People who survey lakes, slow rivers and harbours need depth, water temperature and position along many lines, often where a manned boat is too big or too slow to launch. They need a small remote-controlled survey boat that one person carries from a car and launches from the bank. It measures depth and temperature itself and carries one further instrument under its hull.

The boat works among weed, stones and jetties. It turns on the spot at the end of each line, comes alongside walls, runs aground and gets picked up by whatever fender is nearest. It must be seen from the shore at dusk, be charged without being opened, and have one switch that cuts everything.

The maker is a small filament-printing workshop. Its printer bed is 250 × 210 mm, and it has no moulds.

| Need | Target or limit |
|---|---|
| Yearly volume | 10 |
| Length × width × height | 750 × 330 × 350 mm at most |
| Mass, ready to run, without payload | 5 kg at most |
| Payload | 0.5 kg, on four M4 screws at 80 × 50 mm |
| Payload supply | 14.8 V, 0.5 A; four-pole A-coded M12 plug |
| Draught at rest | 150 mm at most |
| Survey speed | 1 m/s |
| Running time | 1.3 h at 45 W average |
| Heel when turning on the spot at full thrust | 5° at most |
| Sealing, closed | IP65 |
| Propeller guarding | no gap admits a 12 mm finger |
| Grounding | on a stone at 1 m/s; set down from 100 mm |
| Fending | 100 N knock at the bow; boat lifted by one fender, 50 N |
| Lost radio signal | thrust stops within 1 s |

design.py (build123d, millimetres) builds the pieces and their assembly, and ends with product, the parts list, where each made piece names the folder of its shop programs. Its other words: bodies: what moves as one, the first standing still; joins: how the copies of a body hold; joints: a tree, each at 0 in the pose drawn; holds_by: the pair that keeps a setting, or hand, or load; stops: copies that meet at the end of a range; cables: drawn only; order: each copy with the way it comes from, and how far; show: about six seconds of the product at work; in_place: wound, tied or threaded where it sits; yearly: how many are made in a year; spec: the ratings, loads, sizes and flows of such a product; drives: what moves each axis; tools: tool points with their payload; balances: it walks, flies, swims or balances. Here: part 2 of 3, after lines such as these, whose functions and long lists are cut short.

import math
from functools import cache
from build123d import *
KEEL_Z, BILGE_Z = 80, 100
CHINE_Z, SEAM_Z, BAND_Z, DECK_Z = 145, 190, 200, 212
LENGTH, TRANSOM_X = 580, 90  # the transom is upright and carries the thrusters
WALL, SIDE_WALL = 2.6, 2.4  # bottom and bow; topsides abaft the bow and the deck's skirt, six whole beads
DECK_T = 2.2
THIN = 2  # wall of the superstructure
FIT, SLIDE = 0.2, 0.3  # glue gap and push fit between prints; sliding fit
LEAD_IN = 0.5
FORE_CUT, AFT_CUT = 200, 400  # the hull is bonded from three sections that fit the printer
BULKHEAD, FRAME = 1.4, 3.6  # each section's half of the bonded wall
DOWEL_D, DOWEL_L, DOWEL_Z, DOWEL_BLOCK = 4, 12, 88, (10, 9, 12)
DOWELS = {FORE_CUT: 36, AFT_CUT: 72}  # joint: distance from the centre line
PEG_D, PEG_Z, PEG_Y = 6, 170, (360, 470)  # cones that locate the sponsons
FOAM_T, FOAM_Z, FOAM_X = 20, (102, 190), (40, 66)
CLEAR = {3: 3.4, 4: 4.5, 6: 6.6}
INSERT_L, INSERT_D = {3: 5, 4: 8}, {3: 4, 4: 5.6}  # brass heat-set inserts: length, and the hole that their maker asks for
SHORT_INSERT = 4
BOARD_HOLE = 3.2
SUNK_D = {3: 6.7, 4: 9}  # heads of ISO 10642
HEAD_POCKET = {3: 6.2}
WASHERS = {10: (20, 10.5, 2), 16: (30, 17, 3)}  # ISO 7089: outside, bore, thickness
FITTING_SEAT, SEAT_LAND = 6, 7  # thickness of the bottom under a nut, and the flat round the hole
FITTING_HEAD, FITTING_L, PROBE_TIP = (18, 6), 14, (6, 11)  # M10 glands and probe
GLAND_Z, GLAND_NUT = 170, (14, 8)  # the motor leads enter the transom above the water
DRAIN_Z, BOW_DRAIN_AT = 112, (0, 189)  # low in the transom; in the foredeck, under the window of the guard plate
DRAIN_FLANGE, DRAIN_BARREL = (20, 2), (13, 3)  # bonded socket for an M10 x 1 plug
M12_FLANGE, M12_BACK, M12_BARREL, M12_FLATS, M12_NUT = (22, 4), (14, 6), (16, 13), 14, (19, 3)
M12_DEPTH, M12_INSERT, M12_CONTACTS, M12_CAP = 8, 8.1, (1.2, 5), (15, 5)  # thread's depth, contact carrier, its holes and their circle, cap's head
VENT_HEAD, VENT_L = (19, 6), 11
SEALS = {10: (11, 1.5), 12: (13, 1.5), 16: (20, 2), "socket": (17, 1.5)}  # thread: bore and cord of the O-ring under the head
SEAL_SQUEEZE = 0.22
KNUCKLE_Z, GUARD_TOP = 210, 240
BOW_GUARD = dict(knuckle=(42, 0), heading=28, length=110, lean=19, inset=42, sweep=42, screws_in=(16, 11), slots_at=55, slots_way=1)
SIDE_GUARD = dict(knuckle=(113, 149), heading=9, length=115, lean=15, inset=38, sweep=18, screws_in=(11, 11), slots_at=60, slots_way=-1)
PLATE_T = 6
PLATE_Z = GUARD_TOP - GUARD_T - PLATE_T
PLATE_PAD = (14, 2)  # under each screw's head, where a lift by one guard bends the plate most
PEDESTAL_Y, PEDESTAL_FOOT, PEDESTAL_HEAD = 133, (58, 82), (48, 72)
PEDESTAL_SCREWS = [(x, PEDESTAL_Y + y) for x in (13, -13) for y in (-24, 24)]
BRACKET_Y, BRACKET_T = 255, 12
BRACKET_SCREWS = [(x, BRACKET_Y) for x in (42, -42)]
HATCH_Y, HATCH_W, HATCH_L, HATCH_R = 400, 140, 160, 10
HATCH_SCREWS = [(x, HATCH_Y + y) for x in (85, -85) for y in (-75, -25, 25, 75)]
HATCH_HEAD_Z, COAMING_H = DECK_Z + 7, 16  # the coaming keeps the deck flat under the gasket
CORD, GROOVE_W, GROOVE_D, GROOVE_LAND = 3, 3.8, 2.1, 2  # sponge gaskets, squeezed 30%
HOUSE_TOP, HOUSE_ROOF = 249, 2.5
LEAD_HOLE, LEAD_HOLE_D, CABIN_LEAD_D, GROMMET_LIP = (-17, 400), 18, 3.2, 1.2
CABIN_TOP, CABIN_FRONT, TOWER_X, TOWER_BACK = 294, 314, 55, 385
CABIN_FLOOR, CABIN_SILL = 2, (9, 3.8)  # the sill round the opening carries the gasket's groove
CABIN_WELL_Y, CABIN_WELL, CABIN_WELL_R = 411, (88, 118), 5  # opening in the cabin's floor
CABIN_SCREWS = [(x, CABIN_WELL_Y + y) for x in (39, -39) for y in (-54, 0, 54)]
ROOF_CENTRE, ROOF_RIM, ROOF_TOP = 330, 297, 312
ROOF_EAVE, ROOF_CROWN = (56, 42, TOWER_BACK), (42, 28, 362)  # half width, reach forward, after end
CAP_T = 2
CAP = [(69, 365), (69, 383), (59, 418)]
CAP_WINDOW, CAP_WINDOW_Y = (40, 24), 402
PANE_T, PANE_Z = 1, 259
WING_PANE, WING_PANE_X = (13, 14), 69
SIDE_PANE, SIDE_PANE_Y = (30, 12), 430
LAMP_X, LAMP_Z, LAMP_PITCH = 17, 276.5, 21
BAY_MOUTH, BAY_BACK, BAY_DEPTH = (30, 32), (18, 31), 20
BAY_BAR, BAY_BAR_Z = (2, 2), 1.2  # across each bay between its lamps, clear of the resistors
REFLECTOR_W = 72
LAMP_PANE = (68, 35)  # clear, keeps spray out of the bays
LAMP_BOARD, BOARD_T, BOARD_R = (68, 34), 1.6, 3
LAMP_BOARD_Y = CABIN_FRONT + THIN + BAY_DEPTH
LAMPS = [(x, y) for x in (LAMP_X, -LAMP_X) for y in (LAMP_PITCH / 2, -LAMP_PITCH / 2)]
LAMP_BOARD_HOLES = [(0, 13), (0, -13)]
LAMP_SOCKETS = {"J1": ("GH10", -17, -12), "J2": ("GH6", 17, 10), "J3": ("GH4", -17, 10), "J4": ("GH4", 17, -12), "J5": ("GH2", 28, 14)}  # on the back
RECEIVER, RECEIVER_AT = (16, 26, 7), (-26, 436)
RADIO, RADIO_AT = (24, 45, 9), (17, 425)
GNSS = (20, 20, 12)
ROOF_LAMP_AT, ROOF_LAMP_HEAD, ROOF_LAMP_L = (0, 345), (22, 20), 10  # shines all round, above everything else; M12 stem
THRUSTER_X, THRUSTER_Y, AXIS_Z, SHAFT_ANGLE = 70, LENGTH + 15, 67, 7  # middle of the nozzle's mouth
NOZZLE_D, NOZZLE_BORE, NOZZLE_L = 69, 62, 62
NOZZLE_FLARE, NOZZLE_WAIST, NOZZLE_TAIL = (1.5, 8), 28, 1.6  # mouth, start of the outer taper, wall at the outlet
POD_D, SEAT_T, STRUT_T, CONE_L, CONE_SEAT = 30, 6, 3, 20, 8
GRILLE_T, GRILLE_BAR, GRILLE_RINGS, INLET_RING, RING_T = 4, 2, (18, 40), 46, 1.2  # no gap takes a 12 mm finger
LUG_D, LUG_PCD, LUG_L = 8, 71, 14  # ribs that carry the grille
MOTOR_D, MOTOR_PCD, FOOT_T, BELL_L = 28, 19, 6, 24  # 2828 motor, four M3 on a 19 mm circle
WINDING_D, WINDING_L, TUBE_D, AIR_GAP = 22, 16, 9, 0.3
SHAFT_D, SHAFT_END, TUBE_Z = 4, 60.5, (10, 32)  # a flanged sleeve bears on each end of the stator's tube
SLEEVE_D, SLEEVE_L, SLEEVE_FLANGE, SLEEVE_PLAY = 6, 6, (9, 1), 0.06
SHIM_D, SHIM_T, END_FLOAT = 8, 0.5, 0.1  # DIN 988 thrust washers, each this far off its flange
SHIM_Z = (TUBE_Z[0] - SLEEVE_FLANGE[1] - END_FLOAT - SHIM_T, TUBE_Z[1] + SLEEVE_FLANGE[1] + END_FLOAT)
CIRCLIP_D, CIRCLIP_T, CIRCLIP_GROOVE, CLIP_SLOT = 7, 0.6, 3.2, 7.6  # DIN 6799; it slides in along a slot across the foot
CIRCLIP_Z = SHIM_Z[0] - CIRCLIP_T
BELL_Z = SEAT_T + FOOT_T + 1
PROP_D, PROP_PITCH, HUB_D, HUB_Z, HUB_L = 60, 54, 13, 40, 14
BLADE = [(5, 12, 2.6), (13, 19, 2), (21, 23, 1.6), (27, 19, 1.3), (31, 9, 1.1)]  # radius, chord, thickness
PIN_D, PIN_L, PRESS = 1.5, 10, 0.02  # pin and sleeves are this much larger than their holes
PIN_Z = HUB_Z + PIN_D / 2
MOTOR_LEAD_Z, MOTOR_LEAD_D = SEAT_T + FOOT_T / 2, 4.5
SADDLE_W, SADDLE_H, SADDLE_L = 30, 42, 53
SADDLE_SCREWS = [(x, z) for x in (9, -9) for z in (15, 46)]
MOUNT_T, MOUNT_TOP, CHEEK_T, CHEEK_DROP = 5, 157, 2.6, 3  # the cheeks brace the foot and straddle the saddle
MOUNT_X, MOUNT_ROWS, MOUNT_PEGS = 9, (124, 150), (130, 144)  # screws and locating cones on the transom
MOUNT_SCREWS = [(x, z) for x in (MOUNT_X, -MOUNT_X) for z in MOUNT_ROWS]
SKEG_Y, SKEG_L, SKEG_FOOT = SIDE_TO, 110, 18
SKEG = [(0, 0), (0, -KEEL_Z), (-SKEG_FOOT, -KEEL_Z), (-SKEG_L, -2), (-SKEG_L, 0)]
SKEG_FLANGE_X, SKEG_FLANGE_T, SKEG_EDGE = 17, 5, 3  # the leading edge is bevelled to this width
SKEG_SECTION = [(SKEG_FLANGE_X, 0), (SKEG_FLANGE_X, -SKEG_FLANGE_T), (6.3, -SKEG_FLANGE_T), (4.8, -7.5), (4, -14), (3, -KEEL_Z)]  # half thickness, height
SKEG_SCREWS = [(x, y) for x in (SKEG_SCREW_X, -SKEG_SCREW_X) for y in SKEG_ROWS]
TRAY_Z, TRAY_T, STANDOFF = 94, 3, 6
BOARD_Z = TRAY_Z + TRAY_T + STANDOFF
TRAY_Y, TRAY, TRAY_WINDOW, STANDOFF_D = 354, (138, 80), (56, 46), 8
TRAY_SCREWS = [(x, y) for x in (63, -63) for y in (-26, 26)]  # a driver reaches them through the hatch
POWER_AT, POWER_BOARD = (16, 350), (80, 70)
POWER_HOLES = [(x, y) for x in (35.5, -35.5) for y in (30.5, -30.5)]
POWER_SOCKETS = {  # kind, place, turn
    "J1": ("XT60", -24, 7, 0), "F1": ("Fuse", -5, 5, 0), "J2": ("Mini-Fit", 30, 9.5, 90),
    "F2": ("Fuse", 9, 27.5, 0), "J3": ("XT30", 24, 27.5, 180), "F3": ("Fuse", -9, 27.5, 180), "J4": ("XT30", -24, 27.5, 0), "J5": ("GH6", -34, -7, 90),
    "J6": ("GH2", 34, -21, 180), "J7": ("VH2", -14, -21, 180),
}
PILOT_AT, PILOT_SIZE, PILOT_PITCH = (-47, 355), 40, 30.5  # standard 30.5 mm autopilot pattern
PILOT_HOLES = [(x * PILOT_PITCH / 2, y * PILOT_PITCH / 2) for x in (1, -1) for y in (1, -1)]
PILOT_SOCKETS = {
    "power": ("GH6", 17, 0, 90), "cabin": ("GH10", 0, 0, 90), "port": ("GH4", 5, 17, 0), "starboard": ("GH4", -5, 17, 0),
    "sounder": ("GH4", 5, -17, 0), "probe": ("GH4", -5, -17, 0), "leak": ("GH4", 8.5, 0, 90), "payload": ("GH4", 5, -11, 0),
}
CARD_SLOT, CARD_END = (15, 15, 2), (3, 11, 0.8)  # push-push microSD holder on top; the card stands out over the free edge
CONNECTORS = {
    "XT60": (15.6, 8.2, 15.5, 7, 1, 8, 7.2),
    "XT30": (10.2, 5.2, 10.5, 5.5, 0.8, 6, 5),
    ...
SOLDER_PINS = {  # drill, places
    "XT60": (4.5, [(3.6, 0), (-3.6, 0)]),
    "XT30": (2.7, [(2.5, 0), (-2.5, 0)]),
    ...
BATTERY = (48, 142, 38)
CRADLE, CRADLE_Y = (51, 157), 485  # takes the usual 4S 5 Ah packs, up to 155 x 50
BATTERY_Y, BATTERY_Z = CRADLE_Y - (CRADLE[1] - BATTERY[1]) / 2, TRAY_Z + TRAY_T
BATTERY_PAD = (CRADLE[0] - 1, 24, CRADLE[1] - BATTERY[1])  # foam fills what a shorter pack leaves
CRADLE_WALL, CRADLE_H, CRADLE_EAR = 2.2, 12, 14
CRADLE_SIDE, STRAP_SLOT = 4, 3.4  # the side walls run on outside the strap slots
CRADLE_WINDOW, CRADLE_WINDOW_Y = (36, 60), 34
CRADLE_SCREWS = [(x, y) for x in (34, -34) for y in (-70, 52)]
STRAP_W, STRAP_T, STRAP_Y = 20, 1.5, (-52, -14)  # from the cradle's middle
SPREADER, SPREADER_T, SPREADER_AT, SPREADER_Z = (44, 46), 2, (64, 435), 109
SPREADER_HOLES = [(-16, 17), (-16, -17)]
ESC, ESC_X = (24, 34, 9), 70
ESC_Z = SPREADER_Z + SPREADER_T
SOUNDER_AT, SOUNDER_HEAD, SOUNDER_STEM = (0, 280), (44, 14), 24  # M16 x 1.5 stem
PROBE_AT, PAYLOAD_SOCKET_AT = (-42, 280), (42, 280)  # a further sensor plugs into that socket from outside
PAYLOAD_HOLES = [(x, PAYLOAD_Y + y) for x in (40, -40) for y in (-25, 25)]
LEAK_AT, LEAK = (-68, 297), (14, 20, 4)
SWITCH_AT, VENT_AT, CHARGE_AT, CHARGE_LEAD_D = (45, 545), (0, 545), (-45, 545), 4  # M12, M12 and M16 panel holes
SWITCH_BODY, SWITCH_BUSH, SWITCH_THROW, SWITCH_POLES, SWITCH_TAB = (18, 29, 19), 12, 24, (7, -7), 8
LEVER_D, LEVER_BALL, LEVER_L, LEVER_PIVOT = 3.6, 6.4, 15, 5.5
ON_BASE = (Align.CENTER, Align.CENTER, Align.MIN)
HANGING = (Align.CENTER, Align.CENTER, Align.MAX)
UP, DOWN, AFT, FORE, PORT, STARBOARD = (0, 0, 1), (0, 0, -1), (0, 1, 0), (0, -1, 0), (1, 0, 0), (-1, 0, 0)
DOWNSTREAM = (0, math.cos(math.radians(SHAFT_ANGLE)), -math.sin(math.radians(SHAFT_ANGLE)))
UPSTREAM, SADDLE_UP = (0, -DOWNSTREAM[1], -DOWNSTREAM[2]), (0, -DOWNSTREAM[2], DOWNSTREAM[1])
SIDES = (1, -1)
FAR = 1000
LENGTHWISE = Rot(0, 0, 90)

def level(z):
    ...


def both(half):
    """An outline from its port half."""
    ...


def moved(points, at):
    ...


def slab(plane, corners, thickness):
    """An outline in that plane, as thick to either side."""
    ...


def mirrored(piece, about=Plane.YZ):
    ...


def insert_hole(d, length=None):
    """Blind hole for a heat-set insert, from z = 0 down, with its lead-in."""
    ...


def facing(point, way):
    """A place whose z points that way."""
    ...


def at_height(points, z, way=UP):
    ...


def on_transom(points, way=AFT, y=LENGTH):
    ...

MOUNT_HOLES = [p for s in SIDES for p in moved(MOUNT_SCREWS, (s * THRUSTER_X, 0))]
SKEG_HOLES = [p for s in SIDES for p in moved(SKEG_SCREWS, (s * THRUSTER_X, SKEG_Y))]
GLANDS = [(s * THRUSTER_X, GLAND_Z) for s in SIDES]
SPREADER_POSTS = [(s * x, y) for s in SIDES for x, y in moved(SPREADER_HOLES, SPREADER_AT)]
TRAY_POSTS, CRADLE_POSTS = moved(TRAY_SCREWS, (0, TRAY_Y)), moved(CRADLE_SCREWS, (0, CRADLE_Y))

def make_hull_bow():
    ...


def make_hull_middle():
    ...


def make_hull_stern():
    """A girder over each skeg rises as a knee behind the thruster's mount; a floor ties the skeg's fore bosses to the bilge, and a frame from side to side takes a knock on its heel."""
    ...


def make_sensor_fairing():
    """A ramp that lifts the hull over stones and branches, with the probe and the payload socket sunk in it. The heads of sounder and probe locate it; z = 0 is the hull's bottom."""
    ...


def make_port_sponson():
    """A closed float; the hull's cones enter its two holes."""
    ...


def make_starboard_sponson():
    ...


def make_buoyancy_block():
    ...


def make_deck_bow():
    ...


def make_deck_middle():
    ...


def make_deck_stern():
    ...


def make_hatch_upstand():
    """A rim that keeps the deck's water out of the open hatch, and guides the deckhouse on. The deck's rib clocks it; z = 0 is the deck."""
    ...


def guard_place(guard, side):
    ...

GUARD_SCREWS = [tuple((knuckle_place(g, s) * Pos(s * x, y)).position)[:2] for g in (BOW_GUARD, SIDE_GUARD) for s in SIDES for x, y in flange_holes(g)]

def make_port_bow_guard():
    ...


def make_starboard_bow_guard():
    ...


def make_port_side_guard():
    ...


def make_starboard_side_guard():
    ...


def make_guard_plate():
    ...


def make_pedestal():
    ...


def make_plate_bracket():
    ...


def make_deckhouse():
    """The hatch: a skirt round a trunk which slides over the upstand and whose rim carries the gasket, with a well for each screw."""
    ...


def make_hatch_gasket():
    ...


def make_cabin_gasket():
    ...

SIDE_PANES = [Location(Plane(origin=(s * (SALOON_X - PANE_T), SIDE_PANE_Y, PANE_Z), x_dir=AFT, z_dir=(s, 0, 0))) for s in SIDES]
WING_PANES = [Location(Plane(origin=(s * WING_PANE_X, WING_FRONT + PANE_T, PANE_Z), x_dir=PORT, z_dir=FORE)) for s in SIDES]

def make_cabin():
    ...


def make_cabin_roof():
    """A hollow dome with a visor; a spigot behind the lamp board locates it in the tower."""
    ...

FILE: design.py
def make_antenna_cap():
    with BuildPart() as cap:
        with BuildSketch():
            Polygon(*both(CAP), align=None)
            with Locations((0, TOWER_BACK + FIT)):
                Rectangle(2 * (ROOF_EAVE[0] + FIT), 40, align=(Align.CENTER, Align.MAX), mode=Mode.SUBTRACT)
        extrude(amount=CAP_T)
    return cap.part


def make_lamp_reflector():
    """Two flared bays; z runs forward from the lamp board, y up from the middle of the bays."""
    with BuildPart() as reflector:
        with BuildSketch():
            with Locations((0, HOUSE_TOP + CABIN_FLOOR - LAMP_Z)):
                Rectangle(REFLECTOR_W, CABIN_TOP - HOUSE_TOP - CABIN_FLOOR, align=(Align.CENTER, Align.MIN))
        extrude(amount=BAY_DEPTH)
        for s in SIDES:
            for z, size in ((0, BAY_BACK), (BAY_DEPTH, BAY_MOUTH)):
                with BuildSketch(level(z)):
                    with Locations((s * LAMP_X, 0)):
                        Rectangle(*size)
            loft(ruled=True, mode=Mode.SUBTRACT)
        with Locations((0, 0, BAY_BAR_Z)):
            Box(REFLECTOR_W, *BAY_BAR, align=ON_BASE)
        with Locations((0, 0, BAY_DEPTH)):  # rebate for the pane
            Box(LAMP_PANE[0] + 2 * FIT, LAMP_PANE[1] + 2 * FIT, PANE_T, align=HANGING, mode=Mode.SUBTRACT)
        with Locations(*at_height(LAMP_BOARD_HOLES, 0, DOWN)):
            add(insert_hole(3), mode=Mode.SUBTRACT)
    return reflector.part


def flat(size, thickness, radius, holes=(), hole_d=0):
    with BuildPart() as piece:
        with BuildSketch():
            RectangleRounded(*size, radius)
            if holes:
                with Locations(*holes):
                    Circle(hole_d / 2, mode=Mode.SUBTRACT)
        extrude(amount=thickness)
    return piece.part


def make_wing_pane():
    return flat(WING_PANE, PANE_T, 1)


def make_side_pane():
    return flat(SIDE_PANE, PANE_T, 1)


def make_lamp_pane():
    return flat(LAMP_PANE, PANE_T, 1)


def make_lamp_board():
    return flat(LAMP_BOARD, BOARD_T, BOARD_R, LAMP_BOARD_HOLES, BOARD_HOLE)


# ================================================================ thrusters
MOTOR_HOLES, LUGS = ([(pcd / 2 * math.cos(math.radians(a)), pcd / 2 * math.sin(math.radians(a))) for a in (45, 135, 225, 315)] for pcd in (MOTOR_PCD, LUG_PCD))
SADDLE_HOLES = [facing((x, SADDLE_H, z), AFT) for x, z in SADDLE_SCREWS]
SHAFT_LINE = Location(Plane(origin=(0, THRUSTER_Y - LENGTH, AXIS_Z), x_dir=STARBOARD, z_dir=DOWNSTREAM))  # the nozzle's place on its mount


def make_nozzle():
    outer, bore = NOZZLE_D / 2, NOZZLE_BORE / 2
    mouth, throat = (bore + NOZZLE_FLARE[0], 0), (bore, NOZZLE_FLARE[1])
    with BuildPart() as run_out:  # of a lug, into the wall
        for z, radius, d in ((NOZZLE_WAIST, (outer + bore) / 2, THIN), (NOZZLE_L - LUG_L, LUG_PCD / 2, LUG_D)):
            with BuildSketch(level(z)):
                with Locations((radius, 0)):
                    Circle(d / 2)
        loft(ruled=True)
    with BuildPart() as nozzle:
        with BuildSketch(Plane.XZ):
            with BuildLine():
                Polyline(mouth, (outer - LEAD_IN, 0), (outer, LEAD_IN), (outer, NOZZLE_WAIST), (bore + NOZZLE_TAIL, NOZZLE_L), (bore, NOZZLE_L), throat)
                TangentArc(throat, mouth, tangent=(0, -1))
            make_face()
        revolve(axis=Axis.Z)
        with BuildSketch():  # saddle
            Rectangle(SADDLE_W, SADDLE_H, align=(Align.CENTER, Align.MIN))
            Circle(bore + 1.8, mode=Mode.SUBTRACT)
        extrude(amount=SADDLE_L)
        with Locations(*at_height(LUGS, NOZZLE_L)):
            Cylinder(LUG_D / 2, LUG_L, align=HANGING)
        with PolarLocations(0, len(LUGS), 45):
            add(run_out.part)
        with BuildSketch():  # motor seat on four struts, with a ring between them
            Circle((INLET_RING + RING_T) / 2)
            Circle((INLET_RING - RING_T) / 2, mode=Mode.SUBTRACT)
            for angle in (45, -45):
                Rectangle(NOZZLE_BORE + 4, STRUT_T, rotation=angle)
            Circle(POD_D / 2)
            with Locations(*MOTOR_HOLES):
                Circle(CLEAR[3] / 2, mode=Mode.SUBTRACT)
        extrude(amount=SEAT_T)
        with Locations(facing((0, 0, 0), DOWN), *at_height(LUGS, NOZZLE_L)):
            add(insert_hole(3, SHORT_INSERT), mode=Mode.SUBTRACT)
        with Locations(*SADDLE_HOLES):
            add(insert_hole(4, INSERT_L[4]), mode=Mode.SUBTRACT)
        with Locations(facing((0, SADDLE_H, MOTOR_LEAD_Z), AFT)):
            Hole(MOTOR_LEAD_D / 2 + 1, SADDLE_H - bore + 1)
    return nozzle.part


def make_outlet_grille():
    with BuildPart() as grille:
        with BuildSketch():
            for d, width in ((NOZZLE_BORE + GRILLE_BAR, GRILLE_BAR), *[(d, RING_T) for d in reversed(GRILLE_RINGS)]):
                Circle((d + width) / 2)
                Circle((d - width) / 2, mode=Mode.SUBTRACT)
            for angle in (45, -45):
                Rectangle(LUG_PCD, GRILLE_BAR, rotation=angle)
            with Locations(*LUGS):
                Circle(LUG_D / 2)
                Circle(CLEAR[3] / 2, mode=Mode.SUBTRACT)
        extrude(amount=GRILLE_T)
    return grille.part


def make_nose_cone():
    with BuildPart() as cone:
        with BuildSketch(Plane.XZ):
            Ellipse(POD_D / 2, CONE_L)
            Rectangle(POD_D, CONE_L, align=Align.MIN, mode=Mode.INTERSECT)
        revolve(axis=Axis.Z)
        with Locations((0, 0, CONE_L)):
            CounterBoreHole(CLEAR[3] / 2, HEAD_POCKET[3] / 2, CONE_L - CONE_SEAT)
        with Locations(*MOTOR_HOLES):  # the heads of the motor screws clock it
            Cylinder(HEAD_POCKET[3] / 2, 3.6, align=ON_BASE, mode=Mode.SUBTRACT)
    return cone.part


def make_thruster_mount():
    """An angle bracket with two cheeks; y = 0 is the transom, whose cones locate it."""
    width = SADDLE_W + 2 * FIT
    beside = lambda along, up: tuple((SHAFT_LINE * Pos(0, up, along)).position)[1:]
    at_station = lambda y, up: beside((y - beside(0, up)[0]) / DOWNSTREAM[1], up)
    under, above = SADDLE_H - CHEEK_DROP, SADDLE_H + MOUNT_T
    with BuildPart() as mount:
        add(slab(Plane.YZ, [at_station(0, under), beside(SADDLE_L, under), beside(SADDLE_L, above), (MOUNT_T, MOUNT_TOP), (0, MOUNT_TOP)], width + 2 * CHEEK_T))
        add(slab(Plane.YZ, [at_station(MOUNT_T, above), beside(2 * SADDLE_L, above), (MOUNT_T, 2 * MOUNT_TOP)], width), mode=Mode.SUBTRACT)
        with Locations(SHAFT_LINE * Pos(0, SADDLE_H)):
            Box(width, 2 * CHEEK_DROP, FAR, align=(Align.CENTER, Align.MAX, Align.CENTER), mode=Mode.SUBTRACT)
        for places, d in (
            ([SHAFT_LINE * p * Pos(0, 0, MOUNT_T) for p in SADDLE_HOLES] + on_transom(MOUNT_SCREWS, y=MOUNT_T), CLEAR[4]),
            ([SHAFT_LINE * facing((0, above, MOTOR_LEAD_Z), AFT)], MOTOR_LEAD_D + 2),
            (on_transom([(0, z) for z in MOUNT_PEGS], y=MOUNT_T), PEG_D + 2 * FIT),
        ):
            with Locations(*places):
                Hole(d / 2, MOUNT_T + 1)
    return mount.part


def make_skeg():
    """A tapered fin on a flange; z = 0 is the hull's bottom. Its straight after edge lies on the bed, so that fin and flange bend along their layers."""
    toe, tip = (Vector(0, *corner) for corner in SKEG[2:4])
    with BuildPart() as skeg:
        add(slab(Plane.XZ, both(SKEG_SECTION), FAR))
        add(slab(Plane.YZ, SKEG, FAR), mode=Mode.INTERSECT)
        with BuildSketch(Plane(origin=toe, x_dir=PORT, z_dir=tip - toe)):
            Polygon(*both([(SKEG_EDGE / 2 - 1, -1), (SKEG_EDGE / 2 + SKEG_L, SKEG_L)]), align=None)
        extrude(amount=2 * SKEG_L, both=True, mode=Mode.INTERSECT)
        with Locations(*at_height(SKEG_SCREWS, -SKEG_FLANGE_T, DOWN)):
            CounterSinkHole(CLEAR[4] / 2, SUNK_D[4] / 2, SKEG_FLANGE_T, 90)
    return skeg.part


def make_motor_stator():
    """Foot, bearing tube and resin-coated windings."""
    with BuildPart() as stator:
        for d, low, high in ((MOTOR_D, SEAT_T, SEAT_T + FOOT_T), (TUBE_D, SEAT_T, TUBE_Z[1]), (WINDING_D, BELL_Z + 2, BELL_Z + 2 + WINDING_L)):
            with Locations((0, 0, low)):
                Cylinder(d / 2, high - low, align=ON_BASE)
        with Locations(facing((0, 0, SEAT_T), DOWN)):
            CounterBoreHole((SLEEVE_D - PRESS) / 2, SLEEVE_FLANGE[0] / 2 + LEAD_IN, TUBE_Z[0] - SEAT_T)
        with Locations((0, 0, SEAT_T)):
            Box(2 * MOTOR_D, CLIP_SLOT, SHIM_Z[0] + SHIM_T - SEAT_T, align=ON_BASE, mode=Mode.SUBTRACT)
        with Locations(*at_height(MOTOR_HOLES, SEAT_T, DOWN)):
            Hole(1.5, FOOT_T)
    return stator.part


def make_motor_rotor():
    """Bell with its magnets, and the shaft."""
    end, start = SHIM_Z[1] + SHIM_T, CIRCLIP_Z - 1.4
    with BuildPart() as rotor:
        with Locations((0, 0, BELL_Z)):
            Cylinder(MOTOR_D / 2, BELL_L, align=ON_BASE)
            chamfer(rotor.edges().sort_by(Axis.Z)[-1], 2)
            Cylinder(WINDING_D / 2 + AIR_GAP, end - BELL_Z, align=ON_BASE, mode=Mode.SUBTRACT)
        with Locations((0, 0, start)):
            Cylinder(SHAFT_D / 2, SHAFT_END - start, align=ON_BASE)
        chamfer(rotor.edges().sort_by(Axis.Z)[-1], LEAD_IN)
        chamfer(rotor.edges().sort_by(Axis.Z)[0], 0.3)
        with Locations((0, 0, CIRCLIP_Z - 0.05)):
            add(tube(SHAFT_D + 1, CIRCLIP_GROOVE, CIRCLIP_T + 0.05), mode=Mode.SUBTRACT)
        with Locations((0, 0, end)):  # flushing holes
            with PolarLocations(8, 5):
                Cylinder(1.8, BELL_L, align=ON_BASE, mode=Mode.SUBTRACT)
        with Locations((0, 0, PIN_Z)):
            Cylinder((PIN_D - PRESS) / 2, PIN_L, rotation=(0, 90, 0), mode=Mode.SUBTRACT)
    return rotor.part


def make_sleeve_bearing():
    """Its flange lies above z = 0 and takes the thrust."""
    with BuildPart() as sleeve:
        Cylinder(SLEEVE_FLANGE[0] / 2, SLEEVE_FLANGE[1], align=ON_BASE)
        Cylinder(SLEEVE_D / 2, SLEEVE_L - SLEEVE_FLANGE[1], align=HANGING)
        chamfer(sleeve.edges().sort_by(Axis.Z)[0], 0.3)
        Hole((SHAFT_D + SLEEVE_PLAY) / 2)
    return sleeve.part


def make_port_propeller():
    with BuildPart() as blade:
        for radius, chord, thickness in BLADE:
            pitch = math.atan2(PROP_PITCH, 2 * math.pi * radius)
            with BuildSketch(Plane(origin=(radius, 0, HUB_L / 2), x_dir=(0, math.cos(pitch), math.sin(pitch)), z_dir=PORT)):
                with BuildLine():
                    for way in SIDES:
                        ThreePointArc((-way * chord / 2, 0), (0, way * thickness / 2), (way * chord / 2, 0))
                make_face()
        loft()
        Cylinder(PROP_D / 2, HUB_L, align=ON_BASE, mode=Mode.INTERSECT)
    with BuildPart() as propeller:
        Cylinder(HUB_D / 2, HUB_L, align=ON_BASE)
        with PolarLocations(0, 3):
            add(blade.part)
        Hole(SHAFT_D / 2 + 0.03)
        Box(PIN_L + 1, PIN_D + 0.1, PIN_D, align=ON_BASE, mode=Mode.SUBTRACT)  # drive slot
    return propeller.part


def make_starboard_propeller():
    return mirrored(make_port_propeller())


# ================================================================ trays and power board
POWER_POSTS, PILOT_POSTS = moved(POWER_HOLES, POWER_AT), moved(PILOT_HOLES, PILOT_AT)


def make_electronics_tray():
    posts = moved(POWER_POSTS + PILOT_POSTS, (0, -TRAY_Y))
    with BuildPart() as tray:
        add(flat(TRAY, TRAY_T, 5, TRAY_SCREWS, CLEAR[3]))
        with BuildSketch():
            with Locations((POWER_AT[0], 0)):
                RectangleRounded(*TRAY_WINDOW, 6)
        extrude(amount=TRAY_T, mode=Mode.SUBTRACT)
        with Locations(*posts):
            Cylinder(STANDOFF_D / 2, TRAY_T + STANDOFF, align=ON_BASE)
        with Locations(*at_height(posts, TRAY_T + STANDOFF)):
            add(insert_hole(3), mode=Mode.SUBTRACT)
    return tray.part


def make_battery_tray():
    width, length = CRADLE
    with BuildPart() as tray:
        with BuildSketch():
            RectangleRounded(width + 2 * CRADLE_SIDE, length + 2 * CRADLE_WALL, 3)
        extrude(amount=TRAY_T + CRADLE_H)
        with BuildSketch():
            with Locations(*sorted({(0, y) for _, y in CRADLE_SCREWS})):
                SlotCenterToCenter(2 * CRADLE_SCREWS[0][0], CRADLE_EAR)
            with Locations(*CRADLE_SCREWS):
                Circle(CLEAR[3] / 2, mode=Mode.SUBTRACT)
        extrude(amount=TRAY_T)
        for z, out in ((TRAY_T, 0), (TRAY_T + CRADLE_H - 1, 0), (TRAY_T + CRADLE_H, 1)):
            with BuildSketch(level(z)):
                Rectangle(width + 2 * out, length + 2 * out)
        loft(ruled=True, mode=Mode.SUBTRACT)
        with Locations(*[(s * (BATTERY[0] + STRAP_SLOT) / 2, y, 0) for s in SIDES for y in STRAP_Y]):
            Box(STRAP_SLOT, STRAP_W + 1, TRAY_T + CRADLE_H, align=ON_BASE, mode=Mode.SUBTRACT)
        with BuildSketch():
            with Locations((0, CRADLE_WINDOW_Y)):
                RectangleRounded(*CRADLE_WINDOW, 6)
        extrude(amount=TRAY_T, mode=Mode.SUBTRACT)
    return tray.part


def make_battery_pad():
    return flat(BATTERY_PAD[:2], BATTERY_PAD[2], 2)


def make_heat_spreader():
    return flat(SPREADER, SPREADER_T, 4, SPREADER_HOLES, CLEAR[3])


def make_power_board():
    with BuildPart() as board:
        add(flat(POWER_BOARD, BOARD_T, BOARD_R, POWER_HOLES, BOARD_HOLE))
        for kind, x, y, turn in POWER_SOCKETS.values():
            if kind in SOLDER_PINS:
                drill, pins = SOLDER_PINS[kind]
                with Locations(Pos(x, y, BOARD_T) * Rot(0, 0, turn)):
                    with Locations(*pins):
                        Hole(drill / 2)
    return board.part


# ================================================================ bought units
def block(size, radius=1.5):
    with BuildPart() as unit:
        Box(*size, align=ON_BASE)
        fillet(unit.edges().filter_by(Axis.Z), radius)
    return unit.part


def keyed(kind, inset=0):
    """A connector's outline: two cut corners at pin 1 let it in one way only. On an XT connector that is minus."""
    length, width = (size / 2 - inset for size in CONNECTORS[kind][:2])
    key = width / 2
    with BuildSketch() as outline:
        Polygon((length, width), (key - length, width), (-length, width - key), (-length, key - width), (key - length, -width), (length, -width), align=None)
    return outline.sketch


@cache
def make_socket(kind):
    _, _, height, depth, wall, _, _ = CONNECTORS[kind]
    with BuildPart() as socket:
        extrude(keyed(kind), height)
        extrude(Pos(0, 0, height - depth) * keyed(kind, wall), depth, mode=Mode.SUBTRACT)
        if kind in SOLDER_PINS:
            drill, pins = SOLDER_PINS[kind]
            with Locations(*pins):
                Cylinder(drill / 2 - 0.15, BOARD_T + 1.4, align=HANGING)
    return socket.part


@cache
def make_plug(kind):
    """As it stands in its socket. The blade fuse is one too."""
    _, _, height, depth, wall, grip, _ = CONNECTORS[kind]
    with BuildPart() as plug:
        extrude(Pos(0, 0, height - depth) * keyed(kind, wall), depth)
        extrude(Pos(0, 0, height) * keyed(kind, 1.4 if kind == "Fuse" else 0), grip)
    return plug.part


def make_autopilot():
    with BuildPart() as pilot:
        add(flat((PILOT_SIZE, PILOT_SIZE), BOARD_T, BOARD_R, PILOT_HOLES, BOARD_HOLE))
        for kind, x, y, turn in PILOT_SOCKETS.values():
            with Locations(Pos(x, y, BOARD_T) * Rot(0, 0, turn)):
                add(make_socket(kind))
        with Locations((7, 0, 0), (-7, 0, 0)):  # processor and motion sensor
            Box(8, 10, 1.4, align=HANGING)
        with Locations((-PILOT_SIZE / 2, 0, BOARD_T)):
            Box(*CARD_SLOT, align=(Align.MIN, Align.CENTER, Align.MIN))
        with Locations((-PILOT_SIZE / 2, 0, BOARD_T + CARD_SLOT[2] / 2)):
            Box(*CARD_END, align=(Align.MAX, Align.CENTER, Align.CENTER))
    return pilot.part


def make_speed_controller():
    with BuildPart() as controller:
        add(block(ESC))
        with Locations((0, 0, ESC[2])):
            with GridLocations(4, 1, 5, 1):
                Box(2, ESC[1], 2, align=HANGING, mode=Mode.SUBTRACT)
    return controller.part


def make_battery():
    return block(BATTERY, 3)


def make_strap():
    height = TRAY_T + BATTERY[2]
    with BuildPart() as strap:
        with BuildSketch(Plane.XZ):
            with Locations((0, height / 2)):
                RectangleRounded(BATTERY[0] + 2 * STRAP_T, height + 2 * STRAP_T, STRAP_T)
                Rectangle(BATTERY[0], height, mode=Mode.SUBTRACT)
            with Locations((0, height + STRAP_T)):  # the hook-and-loop lap
                Rectangle(36, STRAP_T, align=(Align.CENTER, Align.MIN))
        extrude(amount=STRAP_W / 2, both=True)
    return strap.part


def fitting(head_d, head_h, thread, length, seat=None):
    """A through-wall fitting: head below z = 0 with an O-ring groove in its face, thread above."""
    seal, cord = SEALS[seat or thread]
    with BuildPart() as unit:
        Cylinder(head_d / 2, head_h, align=HANGING)
        chamfer(unit.edges().sort_by(Axis.Z)[0], head_h / 4)
        with BuildSketch():
            Circle(seal / 2 + 1.3 * cord)
            Circle(seal / 2 - 0.1 * cord, mode=Mode.SUBTRACT)
        extrude(amount=-cord * (1 - SEAL_SQUEEZE), mode=Mode.SUBTRACT)
        Cylinder(thread / 2, length, align=ON_BASE)
        chamfer(unit.edges().sort_by(Axis.Z)[-1], LEAD_IN)
    return unit.part


def make_penetrator():
    """A cable gland; its nut squeezes a rubber seal onto the lead, and lets it go again."""
    with BuildPart() as gland:
        add(fitting(*FITTING_HEAD, 10, FITTING_L))
        with BuildSketch(level(-FITTING_HEAD[1])):
            RegularPolygon(GLAND_NUT[0] / 2, 6)
        extrude(amount=-GLAND_NUT[1])
        Hole(MOTOR_LEAD_D / 2)
    return gland.part


def make_drain_socket():
    """z = 0 is the face on which the plug seals."""
    with BuildPart() as socket:
        Cylinder(DRAIN_FLANGE[0] / 2, DRAIN_FLANGE[1], align=ON_BASE)
        Cylinder(DRAIN_BARREL[0] / 2, DRAIN_FLANGE[1] + DRAIN_BARREL[1], align=ON_BASE)
        chamfer(socket.edges().sort_by(Axis.Z)[-1], 0.3)
        Hole(10 / 2)
    return socket.part


def make_drain_plug():
    with BuildPart() as plug:
        add(fitting(*FITTING_HEAD, 10, DRAIN_FLANGE[1] + DRAIN_BARREL[1] + 1))
        with BuildSketch(level(-FITTING_HEAD[1])):
            RegularPolygon(5 / 2, 6, major_radius=False)
        extrude(amount=4, mode=Mode.SUBTRACT)
    return plug.part


def m12_socket(key_angle):
    """Its four contacts lie sunk in their carrier, inside the M12 x 1 thread; the keyway is the coding."""
    floor = M12_BARREL[1] - M12_DEPTH - LEAD_IN
    with BuildPart() as socket:
        add(fitting(*M12_FLANGE, *M12_BARREL, "socket"))
        Cylinder(M12_BACK[0] / 2, M12_FLANGE[1] + M12_BACK[1], align=HANGING)
        with Locations(*[(s * (M12_FLATS + M12_BARREL[0]) / 2, 0) for s in SIDES]):
            Box(M12_BARREL[0], M12_BARREL[0], M12_BARREL[1], align=ON_BASE, mode=Mode.SUBTRACT)
        with BuildSketch(level(floor)):
            Circle(12 / 2)
            Circle(M12_INSERT / 2, mode=Mode.SUBTRACT)
            with PolarLocations(M12_CONTACTS[1] / 2, 4, 45):
                Circle(M12_CONTACTS[0] / 2)
            with PolarLocations(M12_INSERT / 2, 1, key_angle):
                Circle(M12_CONTACTS[0] / 2)
        extrude(amount=M12_BARREL[1] - floor, mode=Mode.SUBTRACT)
    return socket.part


def make_charge_socket():
    return m12_socket(0)


def make_payload_socket():
    return m12_socket(90)


def make_socket_cap():
    """z = 0 is the socket's mouth."""
    with BuildPart() as cap:
        Cylinder(M12_CAP[0] / 2, M12_CAP[1], align=ON_BASE)
        chamfer(cap.edges().sort_by(Axis.Z)[-1], 1)
        add(tube(12, M12_INSERT + FIT, M12_DEPTH, HANGING))
        with BuildSketch(level(M12_CAP[1])):
            RegularPolygon(5 / 2, 6, major_radius=False)
        extrude(amount=-3, mode=Mode.SUBTRACT)
    return cap.part


def make_temperature_probe():
    with BuildPart() as probe:
        add(fitting(*FITTING_HEAD, 10, FITTING_L))
        Cylinder(PROBE_TIP[0] / 2, PROBE_TIP[1], align=HANGING)
    return probe.part

def make_vent():
    """Its bore ends at the membrane in the head."""
    with BuildPart() as vent:
        add(fitting(*VENT_HEAD, 12, VENT_L))
        with Locations((0, 0, VENT_L)):
            Hole(3, VENT_L + VENT_HEAD[1] - 1)
    return vent.part


def make_main_switch():
    """Body below z = 0, bush above; the slot in the bush ends the lever's throw."""
    seal, cord = SEALS[12]
    half = math.radians(SWITCH_THROW / 2)
    root = LEVER_D / 2 / math.cos(half)
    with BuildPart() as switch:
        Box(*SWITCH_BODY, align=HANGING)
        with BuildSketch():
            Circle(seal / 2 + 1.3 * cord)
            Circle(seal / 2 - 0.1 * cord, mode=Mode.SUBTRACT)
        extrude(amount=-cord * (1 - SEAL_SQUEEZE), mode=Mode.SUBTRACT)
        Cylinder(6, SWITCH_BUSH, align=ON_BASE)
        with Locations(*[(0, y, -SWITCH_BODY[2]) for y in SWITCH_POLES]):
            Box(6.3, 3.6, SWITCH_TAB, align=HANGING)
        with Locations((0, 0, LEVER_PIVOT)):
            Sphere(LEVER_BALL / 2 + 0.04, mode=Mode.SUBTRACT)
        with BuildSketch(Plane.YZ):
            Polygon(*both([(root, LEVER_PIVOT), (root + 10 * math.tan(half), LEVER_PIVOT + 10)]), align=None)
        extrude(amount=LEVER_D / 2 + 0.05, both=True, mode=Mode.SUBTRACT)
    return switch.part


def make_switch_lever():
    with BuildPart() as lever:
        Sphere(LEVER_BALL / 2)
        Cylinder(LEVER_D / 2, LEVER_L, align=ON_BASE)
        with Locations((0, 0, LEVER_L)):
            Sphere(2.4)
    return lever.part


def make_grommet():
    with BuildPart() as grommet:
        with Locations((0, 0, GROMMET_LIP)):
            add(tube(LEAD_HOLE_D + 2 * GROMMET_LIP, CABIN_LEAD_D, HOUSE_ROOF + 2 * GROMMET_LIP, HANGING))
        chamfer(grommet.edges().filter_by(GeomType.CIRCLE).group_by(SortBy.RADIUS)[-1], LEAD_IN)
        add(tube(2 * LEAD_HOLE_D, LEAD_HOLE_D, HOUSE_ROOF, HANGING), mode=Mode.SUBTRACT)
    return grommet.part


def make_lamp():
    with BuildPart() as lamp:
        Cylinder(3, 3.4, align=ON_BASE)
        fillet(lamp.edges().sort_by(Axis.Z)[-1], 2.4)
    return lamp.part


# ================================================================ standard parts
def screw(d, length, head, key):
    """head: its outline (r, z) from the shank to the top face; key: the hexagon socket's size."""
    top = head[-1][1]
    with BuildPart() as piece:
        with BuildSketch(Plane.XZ):
            Polygon((0, -length), (0.38 * d, -length), (d / 2, 0.12 * d - length), *head, (0, top), align=None)
        revolve(axis=Axis.Z)
        with BuildSketch(level(top)):
            if key:
                RegularPolygon(key / 2, 6, major_radius=False)
            else:  # cross recess
                Rectangle(d, d / 6)
                Rectangle(d / 6, d)
        extrude(amount=-0.35 * d, mode=Mode.SUBTRACT)
    return piece.part


def cap_screw(length):
    return screw(3, length, [(1.5, 0), (2.75, 0), (2.75, 2.7), (2.5, 3)], 2.5)


def button_screw(length):
    return screw(4, length, [(2, 0), (3.8, 0), (3.8, 0.35), (3.1, 1.4), (1.7, 2.2)], 2.5)


def sunk_screw(d, length, key):
    return screw(d, length, [(d / 2, (d - SUNK_D[d]) / 2), (SUNK_D[d] / 2, 0)], key)


def nut(d, flats, height, collar=0):
    with BuildPart() as piece:
        with BuildSketch():
            RegularPolygon(flats / 2, 6, major_radius=False)
        extrude(amount=height)
        if collar:
            Cylinder(flats / 2 - 0.2, height + collar, align=ON_BASE)
        Hole(d / 2)
    return piece.part


def tube(outside, bore, length, align=ON_BASE):
    with BuildPart() as piece:
        Cylinder(outside / 2, length, align=align)
        if bore:
            Hole(bore / 2)
    return piece.part


def o_ring(thread):
    bore, cord = SEALS[thread]
    with BuildPart() as seal:
        Torus((bore + cord) / 2, cord / 2)
    return seal.part


def make_shaft_clip():
    with BuildPart() as clip:
        add(tube(CIRCLIP_D, CIRCLIP_GROOVE, CIRCLIP_T))
        with Locations((3, 0, 0)):
            Box(6, 2.7, 2 * CIRCLIP_T, mode=Mode.SUBTRACT)
    return clip.part


# ================================================================ places
MOUNTS = [Pos(s * THRUSTER_X, LENGTH, 0) for s in SIDES]
THRUSTERS = [mount * SHAFT_LINE for mount in MOUNTS]
REFLECTOR = Location(Plane(origin=(0, LAMP_BOARD_Y, LAMP_Z), x_dir=PORT, z_dir=FORE))
LAMP_BACK = REFLECTOR * Pos(0, 0, -BOARD_T)
BOARD_TOP = BOARD_Z + BOARD_T
SWITCH = Pos(*SWITCH_AT, DECK_Z - DECK_T)
VENT = facing((*VENT_AT, DECK_Z), DOWN)
ROOF_LAMP = facing((*ROOF_LAMP_AT, ROOF_TOP), DOWN)
M12_SOCKETS = [Pos(*CHARGE_AT, DECK_Z - FITTING_SEAT), Pos(*PAYLOAD_SOCKET_AT, KEEL_Z + FITTING_SEAT) * Rot(180, 0, 0)]
DRAINS = [*on_transom([(0, DRAIN_Z)], FORE, LENGTH + DRAIN_FLANGE[1]), *at_height([BOW_DRAIN_AT], DECK_Z + DRAIN_FLANGE[1], DOWN)]
FOAM_FACES = [FORE_CUT - BULKHEAD, FORE_CUT - BULKHEAD - FOAM_T, FORE_CUT + BULKHEAD + FOAM_T, FORE_CUT + BULKHEAD + 2 * FOAM_T]
# every connector: its kind and place
SOCKETS = {
    **{f"power {ref}": (kind, Pos(POWER_AT[0] + x, POWER_AT[1] + y, BOARD_TOP) * Rot(0, 0, turn)) for ref, (kind, x, y, turn) in POWER_SOCKETS.items()},
    **{f"lamp {ref}": (kind, LAMP_BACK * Pos(x, y) * Rot(180, 0, 0)) for ref, (kind, x, y) in LAMP_SOCKETS.items()},
    **{f"pilot {ref}": (kind, Pos(PILOT_AT[0] + x, PILOT_AT[1] + y, BOARD_TOP) * Rot(0, 0, turn)) for ref, (kind, x, y, turn) in PILOT_SOCKETS.items()},
}


def plugs_of(kind):
    return [name for name, (k, _) in SOCKETS.items() if k == kind]


def plug_places(kind):
    return [SOCKETS[name][1] for name in plugs_of(kind)]


def socket_places(kind):
    return [SOCKETS[name][1] for name in plugs_of(kind) if not name.startswith("pilot")]


def seal_under(place, thread):
    """An O-ring lies on the floor of its groove."""
    return place * Pos(0, 0, SEALS[thread][1] * (SEAL_SQUEEZE - 0.5))


def copies(piece, places):
    return [place * piece for place in places]


if __name__ == "__main__":
    m10_fittings = [*on_transom(GLANDS, FORE), *at_height([PROBE_AT], KEEL_Z)]
    sounder = Pos(*SOUNDER_AT, KEEL_Z)
    m3_insert, m4_insert, short_insert = (tube(INSERT_D[d], d, length, HANGING) for d, length in (*INSERT_L.items(), (3, SHORT_INSERT)))
    m3x8, m4x12 = cap_screw(8), button_screw(12)
    assembly = Compound(children=[
        Location() * make_hull_bow(),  # Hull bow-1
        Location() * make_hull_middle(),  # Hull middle-1
        Location() * make_hull_stern(),  # Hull stern-1
        *copies(tube(DOWEL_D, 0, DOWEL_L), [facing((s * x, y - DOWEL_L / 2, DOWEL_Z), AFT) for y, x in DOWELS.items() for s in SIDES]),  # Dowel
        LENGTHWISE * make_port_sponson(),  # Port sponson-1
        LENGTHWISE * make_starboard_sponson(),  # Starboard sponson-1
        *copies(make_buoyancy_block(), [Pos(0, y, FOAM_Z[0]) * Rot(90, 0, 0) for y in FOAM_FACES]),  # Buoyancy block
        Location() * make_deck_bow(),  # Deck bow-1
        Location() * make_deck_middle(),  # Deck middle-1
        Location() * make_deck_stern(),  # Deck stern-1
        Pos(0, 0, DECK_Z) * make_hatch_upstand(),  # Hatch upstand-1
        Pos(0, PEDESTAL_Y, DECK_Z) * make_pedestal(),  # Pedestal-1
        Pos(0, BRACKET_Y, DECK_Z) * make_plate_bracket(),  # Plate bracket-1
        Pos(0, 0, PLATE_Z) * LENGTHWISE * make_guard_plate(),  # Guard plate-1
        guard_place(BOW_GUARD, 1) * make_port_bow_guard(),  # Port bow guard-1
        guard_place(BOW_GUARD, -1) * make_starboard_bow_guard(),  # Starboard bow guard-1
        guard_place(SIDE_GUARD, 1) * make_port_side_guard(),  # Port side guard-1
        guard_place(SIDE_GUARD, -1) * make_starboard_side_guard(),  # Starboard side guard-1
        *copies(screw(6, 16, [(3, 0), (6, 0), (6, 2.1), (5.2, 3.6), (3.7, 4.6)], 0), at_height(GUARD_SCREWS, GUARD_TOP)),  # Guard screw
        *copies(nut(6, 10, 5.2), at_height(GUARD_SCREWS, PLATE_Z, DOWN)),  # Guard nut
        *copies(m4_insert, at_height(PEDESTAL_SCREWS + BRACKET_SCREWS, DECK_Z)),  # Deck insert
        *copies(button_screw(35), at_height(PEDESTAL_SCREWS + BRACKET_SCREWS, PLATE_Z + PLATE_T + PLATE_PAD[1])),  # Plate screw
        Location() * make_deckhouse(),  # Deckhouse-1
        Pos(0, HATCH_Y, DECK_Z + GROOVE_D - CORD) * make_hatch_gasket(),  # Hatch gasket-1
        *copies(m3_insert, at_height(HATCH_SCREWS, DECK_Z)),  # Hatch insert
        *copies(sunk_screw(3, 12, 2), at_height(HATCH_SCREWS, HATCH_HEAD_Z)),  # Hatch screw
        Pos(*LEAD_HOLE, HOUSE_TOP) * make_grommet(),  # Lead grommet-1
        Location() * make_cabin(),  # Cabin-1
        Pos(0, CABIN_WELL_Y, HOUSE_TOP + GROOVE_D - CORD) * make_cabin_gasket(),  # Cabin gasket-1
        *copies(m3_insert, [*at_height(CABIN_SCREWS, HOUSE_TOP, DOWN), *[REFLECTOR * p for p in at_height(LAMP_BOARD_HOLES, 0, DOWN)]]),  # Cabin insert
        *copies(m3x8, [*at_height(CABIN_SCREWS, HOUSE_TOP - HOUSE_ROOF, DOWN), *[LAMP_BACK * p for p in at_height(LAMP_BOARD_HOLES, 0, DOWN)]]),  # Cabin screw
        Location() * make_cabin_roof(),  # Cabin roof-1
        Pos(0, 0, CABIN_TOP) * make_antenna_cap(),  # Antenna cap-1
        *copies(make_wing_pane(), WING_PANES),  # Wing pane
        *copies(make_side_pane(), SIDE_PANES),  # Side pane
        REFLECTOR * make_lamp_reflector(),  # Lamp reflector-1
        REFLECTOR * Pos(0, 0, BAY_DEPTH - PANE_T) * make_lamp_pane(),  # Lamp pane-1
        LAMP_BACK * make_lamp_board(),  # Lamp board-1
        *copies(make_lamp(), [REFLECTOR * Pos(x, y) for x, y in LAMPS]),  # Lamp
        ROOF_LAMP * fitting(*ROOF_LAMP_HEAD, 12, ROOF_LAMP_L),  # Roof lamp-1
        Pos(0, CAP_WINDOW_Y, CABIN_TOP - GNSS[2]) * block(GNSS),  # Satellite receiver-1
        Pos(*RECEIVER_AT, HOUSE_TOP) * block(RECEIVER),  # Control receiver-1
        Pos(*RADIO_AT, HOUSE_TOP) * block(RADIO),  # Data radio-1
        *copies(make_nozzle(), THRUSTERS),  # Nozzle
        *copies(make_nose_cone(), [t * Rot(180, 0, 0) for t in THRUSTERS]),  # Nose cone
        *copies(make_thruster_mount(), MOUNTS),  # Thruster mount
        *copies(make_motor_stator(), THRUSTERS),  # Motor stator
        *copies(make_motor_rotor(), THRUSTERS),  # Motor rotor
        *copies(make_sleeve_bearing(), [t * facing((0, 0, z), way) for t in THRUSTERS for z, way in zip(TUBE_Z, (DOWN, UP))]),  # Sleeve bearing
        *copies(tube(SHIM_D, SHAFT_D + SLEEVE_PLAY, SHIM_T), [t * Pos(0, 0, z) for t in THRUSTERS for z in SHIM_Z]),  # Thrust washer
        *copies(make_shaft_clip(), [t * Pos(0, 0, CIRCLIP_Z) for t in THRUSTERS]),  # Shaft clip
        *copies(tube(PIN_D, 0, PIN_L), [t * facing((-PIN_L / 2, 0, PIN_Z), PORT) for t in THRUSTERS]),  # Drive pin
        THRUSTERS[0] * Pos(0, 0, HUB_Z) * make_port_propeller(),  # Port propeller-1
        THRUSTERS[1] * Pos(0, 0, HUB_Z) * make_starboard_propeller(),  # Starboard propeller-1
        *copies(nut(4, 7, 3.2, 1.8), [t * Pos(0, 0, HUB_Z + HUB_L) for t in THRUSTERS]),  # Propeller nut
        *copies(cap_screw(10), [t * p for t in THRUSTERS for p in at_height(MOTOR_HOLES, 0, DOWN)]),  # Motor screw
        *copies(short_insert, [t * facing((0, 0, 0), DOWN) for t in THRUSTERS]),  # Nozzle insert
        *copies(make_outlet_grille(), [t * Pos(0, 0, NOZZLE_L) for t in THRUSTERS]),  # Outlet grille
        *copies(short_insert, [t * p for t in THRUSTERS for p in at_height(LUGS, NOZZLE_L)]),  # Grille insert
        *copies(m3x8, [t * p for t in THRUSTERS for p in at_height(LUGS, NOZZLE_L + GRILLE_T)]),  # Grille screw
        *copies(cap_screw(12), [t * facing((0, 0, -CONE_SEAT), DOWN) for t in THRUSTERS]),  # Cone screw
        *copies(m4_insert, [t * p for t in THRUSTERS for p in SADDLE_HOLES]),  # Saddle insert
        *copies(m4x12, [t * p * Pos(0, 0, MOUNT_T) for t in THRUSTERS for p in SADDLE_HOLES]),  # Saddle screw
        *copies(m4_insert, on_transom(MOUNT_HOLES)),  # Mount insert
        *copies(m4x12, on_transom(MOUNT_HOLES, y=LENGTH + MOUNT_T)),  # Mount screw
        *copies(make_skeg(), [Pos(s * THRUSTER_X, SKEG_Y, KEEL_Z) for s in SIDES]),  # Skeg
        *copies(m4_insert, at_height(SKEG_HOLES, KEEL_Z, DOWN)),  # Skeg insert
        *copies(sunk_screw(4, 12, 2.5), at_height(SKEG_HOLES, KEEL_Z - SKEG_FLANGE_T, DOWN)),  # Skeg screw
        *copies(m4_insert, at_height(PAYLOAD_HOLES, KEEL_Z, DOWN)),  # Payload insert
        *copies(make_penetrator(), m10_fittings[:2]),  # Penetrator
        m10_fittings[2] * make_temperature_probe(),  # Temperature probe-1
        *copies(o_ring(10), [seal_under(p, 10) for p in m10_fittings + DRAINS]),  # Fitting seal
        *copies(tube(*WASHERS[10]), [p * Pos(0, 0, FITTING_SEAT) for p in m10_fittings]),  # Fitting washer
        *copies(nut(10, 16, 5), [p * Pos(0, 0, FITTING_SEAT + WASHERS[10][2]) for p in m10_fittings]),  # Fitting nut
        *copies(make_drain_socket(), DRAINS),  # Drain socket
        *copies(make_drain_plug(), DRAINS),  # Drain plug
        sounder * fitting(*SOUNDER_HEAD, 16, SOUNDER_STEM),  # Echo sounder-1
        seal_under(sounder, 16) * o_ring(16),  # Sounder seal-1
        sounder * Pos(0, 0, FITTING_SEAT) * tube(*WASHERS[16]),  # Sounder washer-1
        sounder * Pos(0, 0, FITTING_SEAT + WASHERS[16][2]) * nut(16, 24, 8),  # Sounder nut-1
        Pos(0, 0, KEEL_Z) * make_sensor_fairing(),  # Sensor fairing-1
        Pos(*LEAK_AT, KEEL_Z + WALL) * block(LEAK),  # Leak sensor-1
        SWITCH * make_main_switch(),  # Main switch-1
        SWITCH * Pos(0, 0, LEVER_PIVOT) * Rot(SWITCH_THROW / 2, 0, 0) * make_switch_lever(),  # Switch lever-1
        VENT * make_vent(),  # Vent-1
        M12_SOCKETS[0] * make_charge_socket(),  # Charge socket-1
        M12_SOCKETS[1] * make_payload_socket(),  # Payload socket-1
        *copies(o_ring("socket"), [seal_under(p, "socket") for p in M12_SOCKETS]),  # Socket seal
        *copies(nut(M12_BARREL[0], *M12_NUT), [p * Pos(0, 0, FITTING_SEAT) for p in M12_SOCKETS]),  # Socket nut
        *copies(make_socket_cap(), [p * Pos(0, 0, M12_BARREL[1]) for p in M12_SOCKETS]),  # Socket cap
        *copies(o_ring(12), [seal_under(p, 12) for p in (SWITCH, VENT, ROOF_LAMP)]),  # Panel seal
        *copies(nut(12, 18, 6), [*[p * Pos(0, 0, DECK_T) for p in (SWITCH, VENT)], ROOF_LAMP * Pos(0, 0, THIN)]),  # Panel nut
        Pos(0, TRAY_Y, TRAY_Z) * make_electronics_tray(),  # Electronics tray-1
        Pos(0, CRADLE_Y, TRAY_Z) * make_battery_tray(),  # Battery tray-1
        Pos(0, CRADLE_Y + CRADLE[1] / 2, BATTERY_Z + BATTERY_PAD[1] / 2) * Rot(90, 0, 0) * make_battery_pad(),  # Battery pad-1
        *copies(m3_insert, at_height(TRAY_POSTS + CRADLE_POSTS, TRAY_Z) + at_height(SPREADER_POSTS, SPREADER_Z)),  # Hull insert
        *copies(m3x8, at_height(TRAY_POSTS + CRADLE_POSTS, TRAY_Z + TRAY_T) + at_height(SPREADER_POSTS, ESC_Z)),  # Tray screw
        *copies(m3_insert, at_height(POWER_POSTS + PILOT_POSTS, BOARD_Z)),  # Board insert
        *copies(cap_screw(6), at_height(POWER_POSTS + PILOT_POSTS, BOARD_TOP)),  # Board screw
        Pos(*POWER_AT, BOARD_Z) * make_power_board(),  # Power board-1
        Pos(*PILOT_AT, BOARD_Z) * make_autopilot(),  # Autopilot-1
        *copies(make_heat_spreader(), [Pos(s * SPREADER_AT[0], SPREADER_AT[1], SPREADER_Z) * Rot(0, 0, 90 - 90 * s) for s in SIDES]),  # Heat spreader
        *copies(make_speed_controller(), [Pos(s * ESC_X, SPREADER_AT[1], ESC_Z) for s in SIDES]),  # Speed controller
        Pos(0, BATTERY_Y, BATTERY_Z) * make_battery(),  # Battery-1
        *copies(make_strap(), [Pos(0, CRADLE_Y + y, TRAY_Z) for y in STRAP_Y]),  # Battery strap
        *copies(make_socket("XT60"), socket_places("XT60")),  # XT60 socket
        *copies(make_plug("XT60"), plug_places("XT60")),  # XT60 plug
        *copies(make_socket("XT30"), socket_places("XT30")),  # XT30 socket
        *copies(make_plug("XT30"), plug_places("XT30")),  # XT30 plug
        *copies(make_socket("Fuse"), socket_places("Fuse")),  # Fuse socket
        *copies(make_plug("Fuse"), plug_places("Fuse")[:1]),  # Fuse
        *copies(make_plug("Fuse"), plug_places("Fuse")[1:]),  # Branch fuse
        *copies(make_socket("Mini-Fit"), socket_places("Mini-Fit")),  # Mini-Fit socket
        *copies(make_plug("Mini-Fit"), plug_places("Mini-Fit")),  # Mini-Fit plug
        *copies(make_socket("VH2"), socket_places("VH2")),  # VH2 socket
        *copies(make_plug("VH2"), plug_places("VH2")),  # VH2 plug
        *copies(make_socket("GH2"), socket_places("GH2")),  # GH2 socket
        *copies(make_plug("GH2"), plug_places("GH2")),  # GH2 plug
        *copies(make_socket("GH4"), socket_places("GH4")),  # GH4 socket
        *copies(make_plug("GH4"), plug_places("GH4")),  # GH4 plug
        *copies(make_socket("GH6"), socket_places("GH6")),  # GH6 socket
        *copies(make_plug("GH6"), plug_places("GH6")),  # GH6 plug
        *copies(make_socket("GH10"), socket_places("GH10")),  # GH10 socket
        *copies(make_plug("GH10"), plug_places("GH10")),  # GH10 plug
    ])


# ================================================================ product
def numbered(piece, *numbers):
    """Copies of a piece, from the first number to the last."""
    return [f"{piece}-{n}" for n in range(numbers[0], numbers[-1] + 1)]


def plug(name):
    kind = SOCKETS[name][0]
    n = plugs_of(kind).index(name)
    return f"{kind} plug-{n + 1}" if kind != "Fuse" else f"Branch fuse-{n}" if n else "Fuse-1"


def socket(name):
    kind = SOCKETS[name][0]
    return "Autopilot-1" if name.startswith("pilot") else f"{kind} socket-{plugs_of(kind).index(name) + 1}"


def on_board(board):
    return [name for name in SOCKETS if name.startswith(board)]


def put(names, way, travel):
    return {"put": [names] if isinstance(names, str) else names, "from": way, "travel": travel}


def made(folder, finish, material="PETG"):
    return {"folder": folder, "material": material, "finish": finish}


def unit(name, material, finish, grams, threads=()):
    return {"bought": name, "material": material, "finish": finish, "grams": grams, **({"threads": list(threads)} if threads else {})}


def stainless(name):
    return {"bought": name, "material": "stainless steel 316", "finish": "stainless steel"}


def thread(male, d, pitch, low, high, at=(0, 0)):
    return {"male": male, "d": d, "pitch": pitch, "from": [*at, low], "to": [*at, high]}


def lead(d, colour, *corners):
    """A cable that runs straight between its corners and bends round each at a little over three diameters."""
    points, radius = [Vector(c) for c in corners], 3.3 * d
    ways = [(b - a).normalized() for a, b in zip(points, points[1:])]
    through = [(points[0], ways[0])]
    for corner, before, after in zip(points[1:], ways, ways[1:]):
        half = math.radians(before.get_angle(after)) / 2
        back, inward = radius * math.tan(half), (after - before).normalized()
        through += [(corner - before * back, before), (corner + inward * radius * (1 / math.cos(half) - 1), (before + after).normalized()), (corner + after * back, after)]
    through.append((points[-1], ways[-1]))
    return {"d": d, "finish": f"{colour} rubber", "through": [["hull", [round(v, 2) for v in p], [round(v, 4) for v in w]] for p, w in through]}


def out_of(name, rise, pole=0):
    """Where a lead leaves a plug, and a corner so far straight out from there."""
    kind, place = SOCKETS[name]
    _, _, height, _, _, grip, pitch = CONNECTORS[kind]
    return [(place * Pos(pole * pitch / 2, 0, height + grip + z)).position for z in (0, rise)]


def over(start, *turns):
    """Corners that follow start; None keeps the coordinate of the corner before."""
    corners = [tuple(c) for c in start]
    for turn in turns:
        corners.append(tuple(old if new is None else new for old, new in zip(corners[-1], turn)))
    return corners


def upright_to(name, height, *start):
    """From start up to that height, across, and down into an upright plug."""
    end = out_of(name, 0)[0]
    return over(start, (None, None, height), (end.X, end.Y, None), tuple(end))


WHITE, GREEN, BLACK = "#eef1f6 plastic", "#00a07a plastic", "black plastic"
MOTOR = "flooded brushless outrunner motor 2828, 300 rpm/V, 12-24 V 20 A"
TOGGLE = "sealed toggle switch, on-off, 30 A 24 V DC"
ESC_FRONT, ESC_BACK, ESC_MID = SPREADER_AT[1] - ESC[1] / 2, SPREADER_AT[1] + ESC[1] / 2, ESC_Z + 5
BATTERY_LEADS = (BATTERY_Y - BATTERY[1] / 2 + 4, BATTERY_Z + BATTERY[2])
SWITCH_TABS = [(SWITCH_AT[0], SWITCH_AT[1] + y, DECK_Z - DECK_T - SWITCH_BODY[2] - SWITCH_TAB) for y in SWITCH_POLES]
CHARGE_PLUG = out_of("power J7", 0)[0]
POWER_PLUGS, LAMP_PLUGS, PILOT_PLUGS = on_board("power"), on_board("lamp"), on_board("pilot")


def on_thruster(n, up, along):
    return tuple((THRUSTERS[n] * Pos(0, up, along)).position)


def behind_socket(n, aside=0):
    return tuple((M12_SOCKETS[n] * Pos(aside, 0, -M12_FLANGE[1] - M12_BACK[1])).position)


def thruster_steps(n, hand):
    return [
        {"group": f"{hand} motor", "steps": [
            {"put": [f"Motor stator-{n}"]},
            put(f"Sleeve bearing-{2 * n - 1}", UPSTREAM, 15),
            put(f"Sleeve bearing-{2 * n}", DOWNSTREAM, 15),
            {"group": f"{hand} bell", "steps": [{"put": [f"Motor rotor-{n}"]}, put(f"Thrust washer-{2 * n}", UPSTREAM, 35)]},
            put(f"@{hand} bell", DOWNSTREAM, 35),
            put(f"Thrust washer-{2 * n - 1}", UPSTREAM, 8),
            put(f"Shaft clip-{n}", PORT, 20),
            put(f"Drive pin-{n}", PORT, 15),
            put(f"{hand.title()} propeller-1", DOWNSTREAM, 25),
            put(f"Propeller nut-{n}", DOWNSTREAM, 10),
        ]},
        {"group": f"{hand} thruster", "steps": [
            {"put": [f"Nozzle-{n}"]},
            put(f"Nozzle insert-{n}", UPSTREAM, 10),
            put(numbered("Saddle insert", 4 * n - 3, 4 * n), SADDLE_UP, 15),
            put(numbered("Grille insert", 4 * n - 3, 4 * n), DOWNSTREAM, 10),
            put(f"@{hand} motor", DOWNSTREAM, 65),
            put(numbered("Motor screw", 4 * n - 3, 4 * n), UPSTREAM, 15),
            put(f"Nose cone-{n}", UPSTREAM, 10),
            put(f"Cone screw-{n}", UPSTREAM, 30),
            put(f"Outlet grille-{n}", DOWNSTREAM, 10),
            put(numbered("Grille screw", 4 * n - 3, 4 * n), DOWNSTREAM, 15),
            put(f"Thruster mount-{n}", SADDLE_UP, 10),
            put(numbered("Saddle screw", 4 * n - 3, 4 * n), SADDLE_UP, 20),
        ]},
        put(f"@{hand} thruster", AFT, 30),
        put(numbered("Mount screw", 4 * n - 3, 4 * n), AFT, 20),
    ]


product = {
    "name": "Remote-controlled survey boat",
    "yearly": 10,
    "pieces": {
        "Hull bow": made("hull_bow", WHITE),
        "Hull middle": made("hull_middle", WHITE),
        "Hull stern": made("hull_stern", WHITE),
        "Port sponson": made("port_sponson", WHITE),
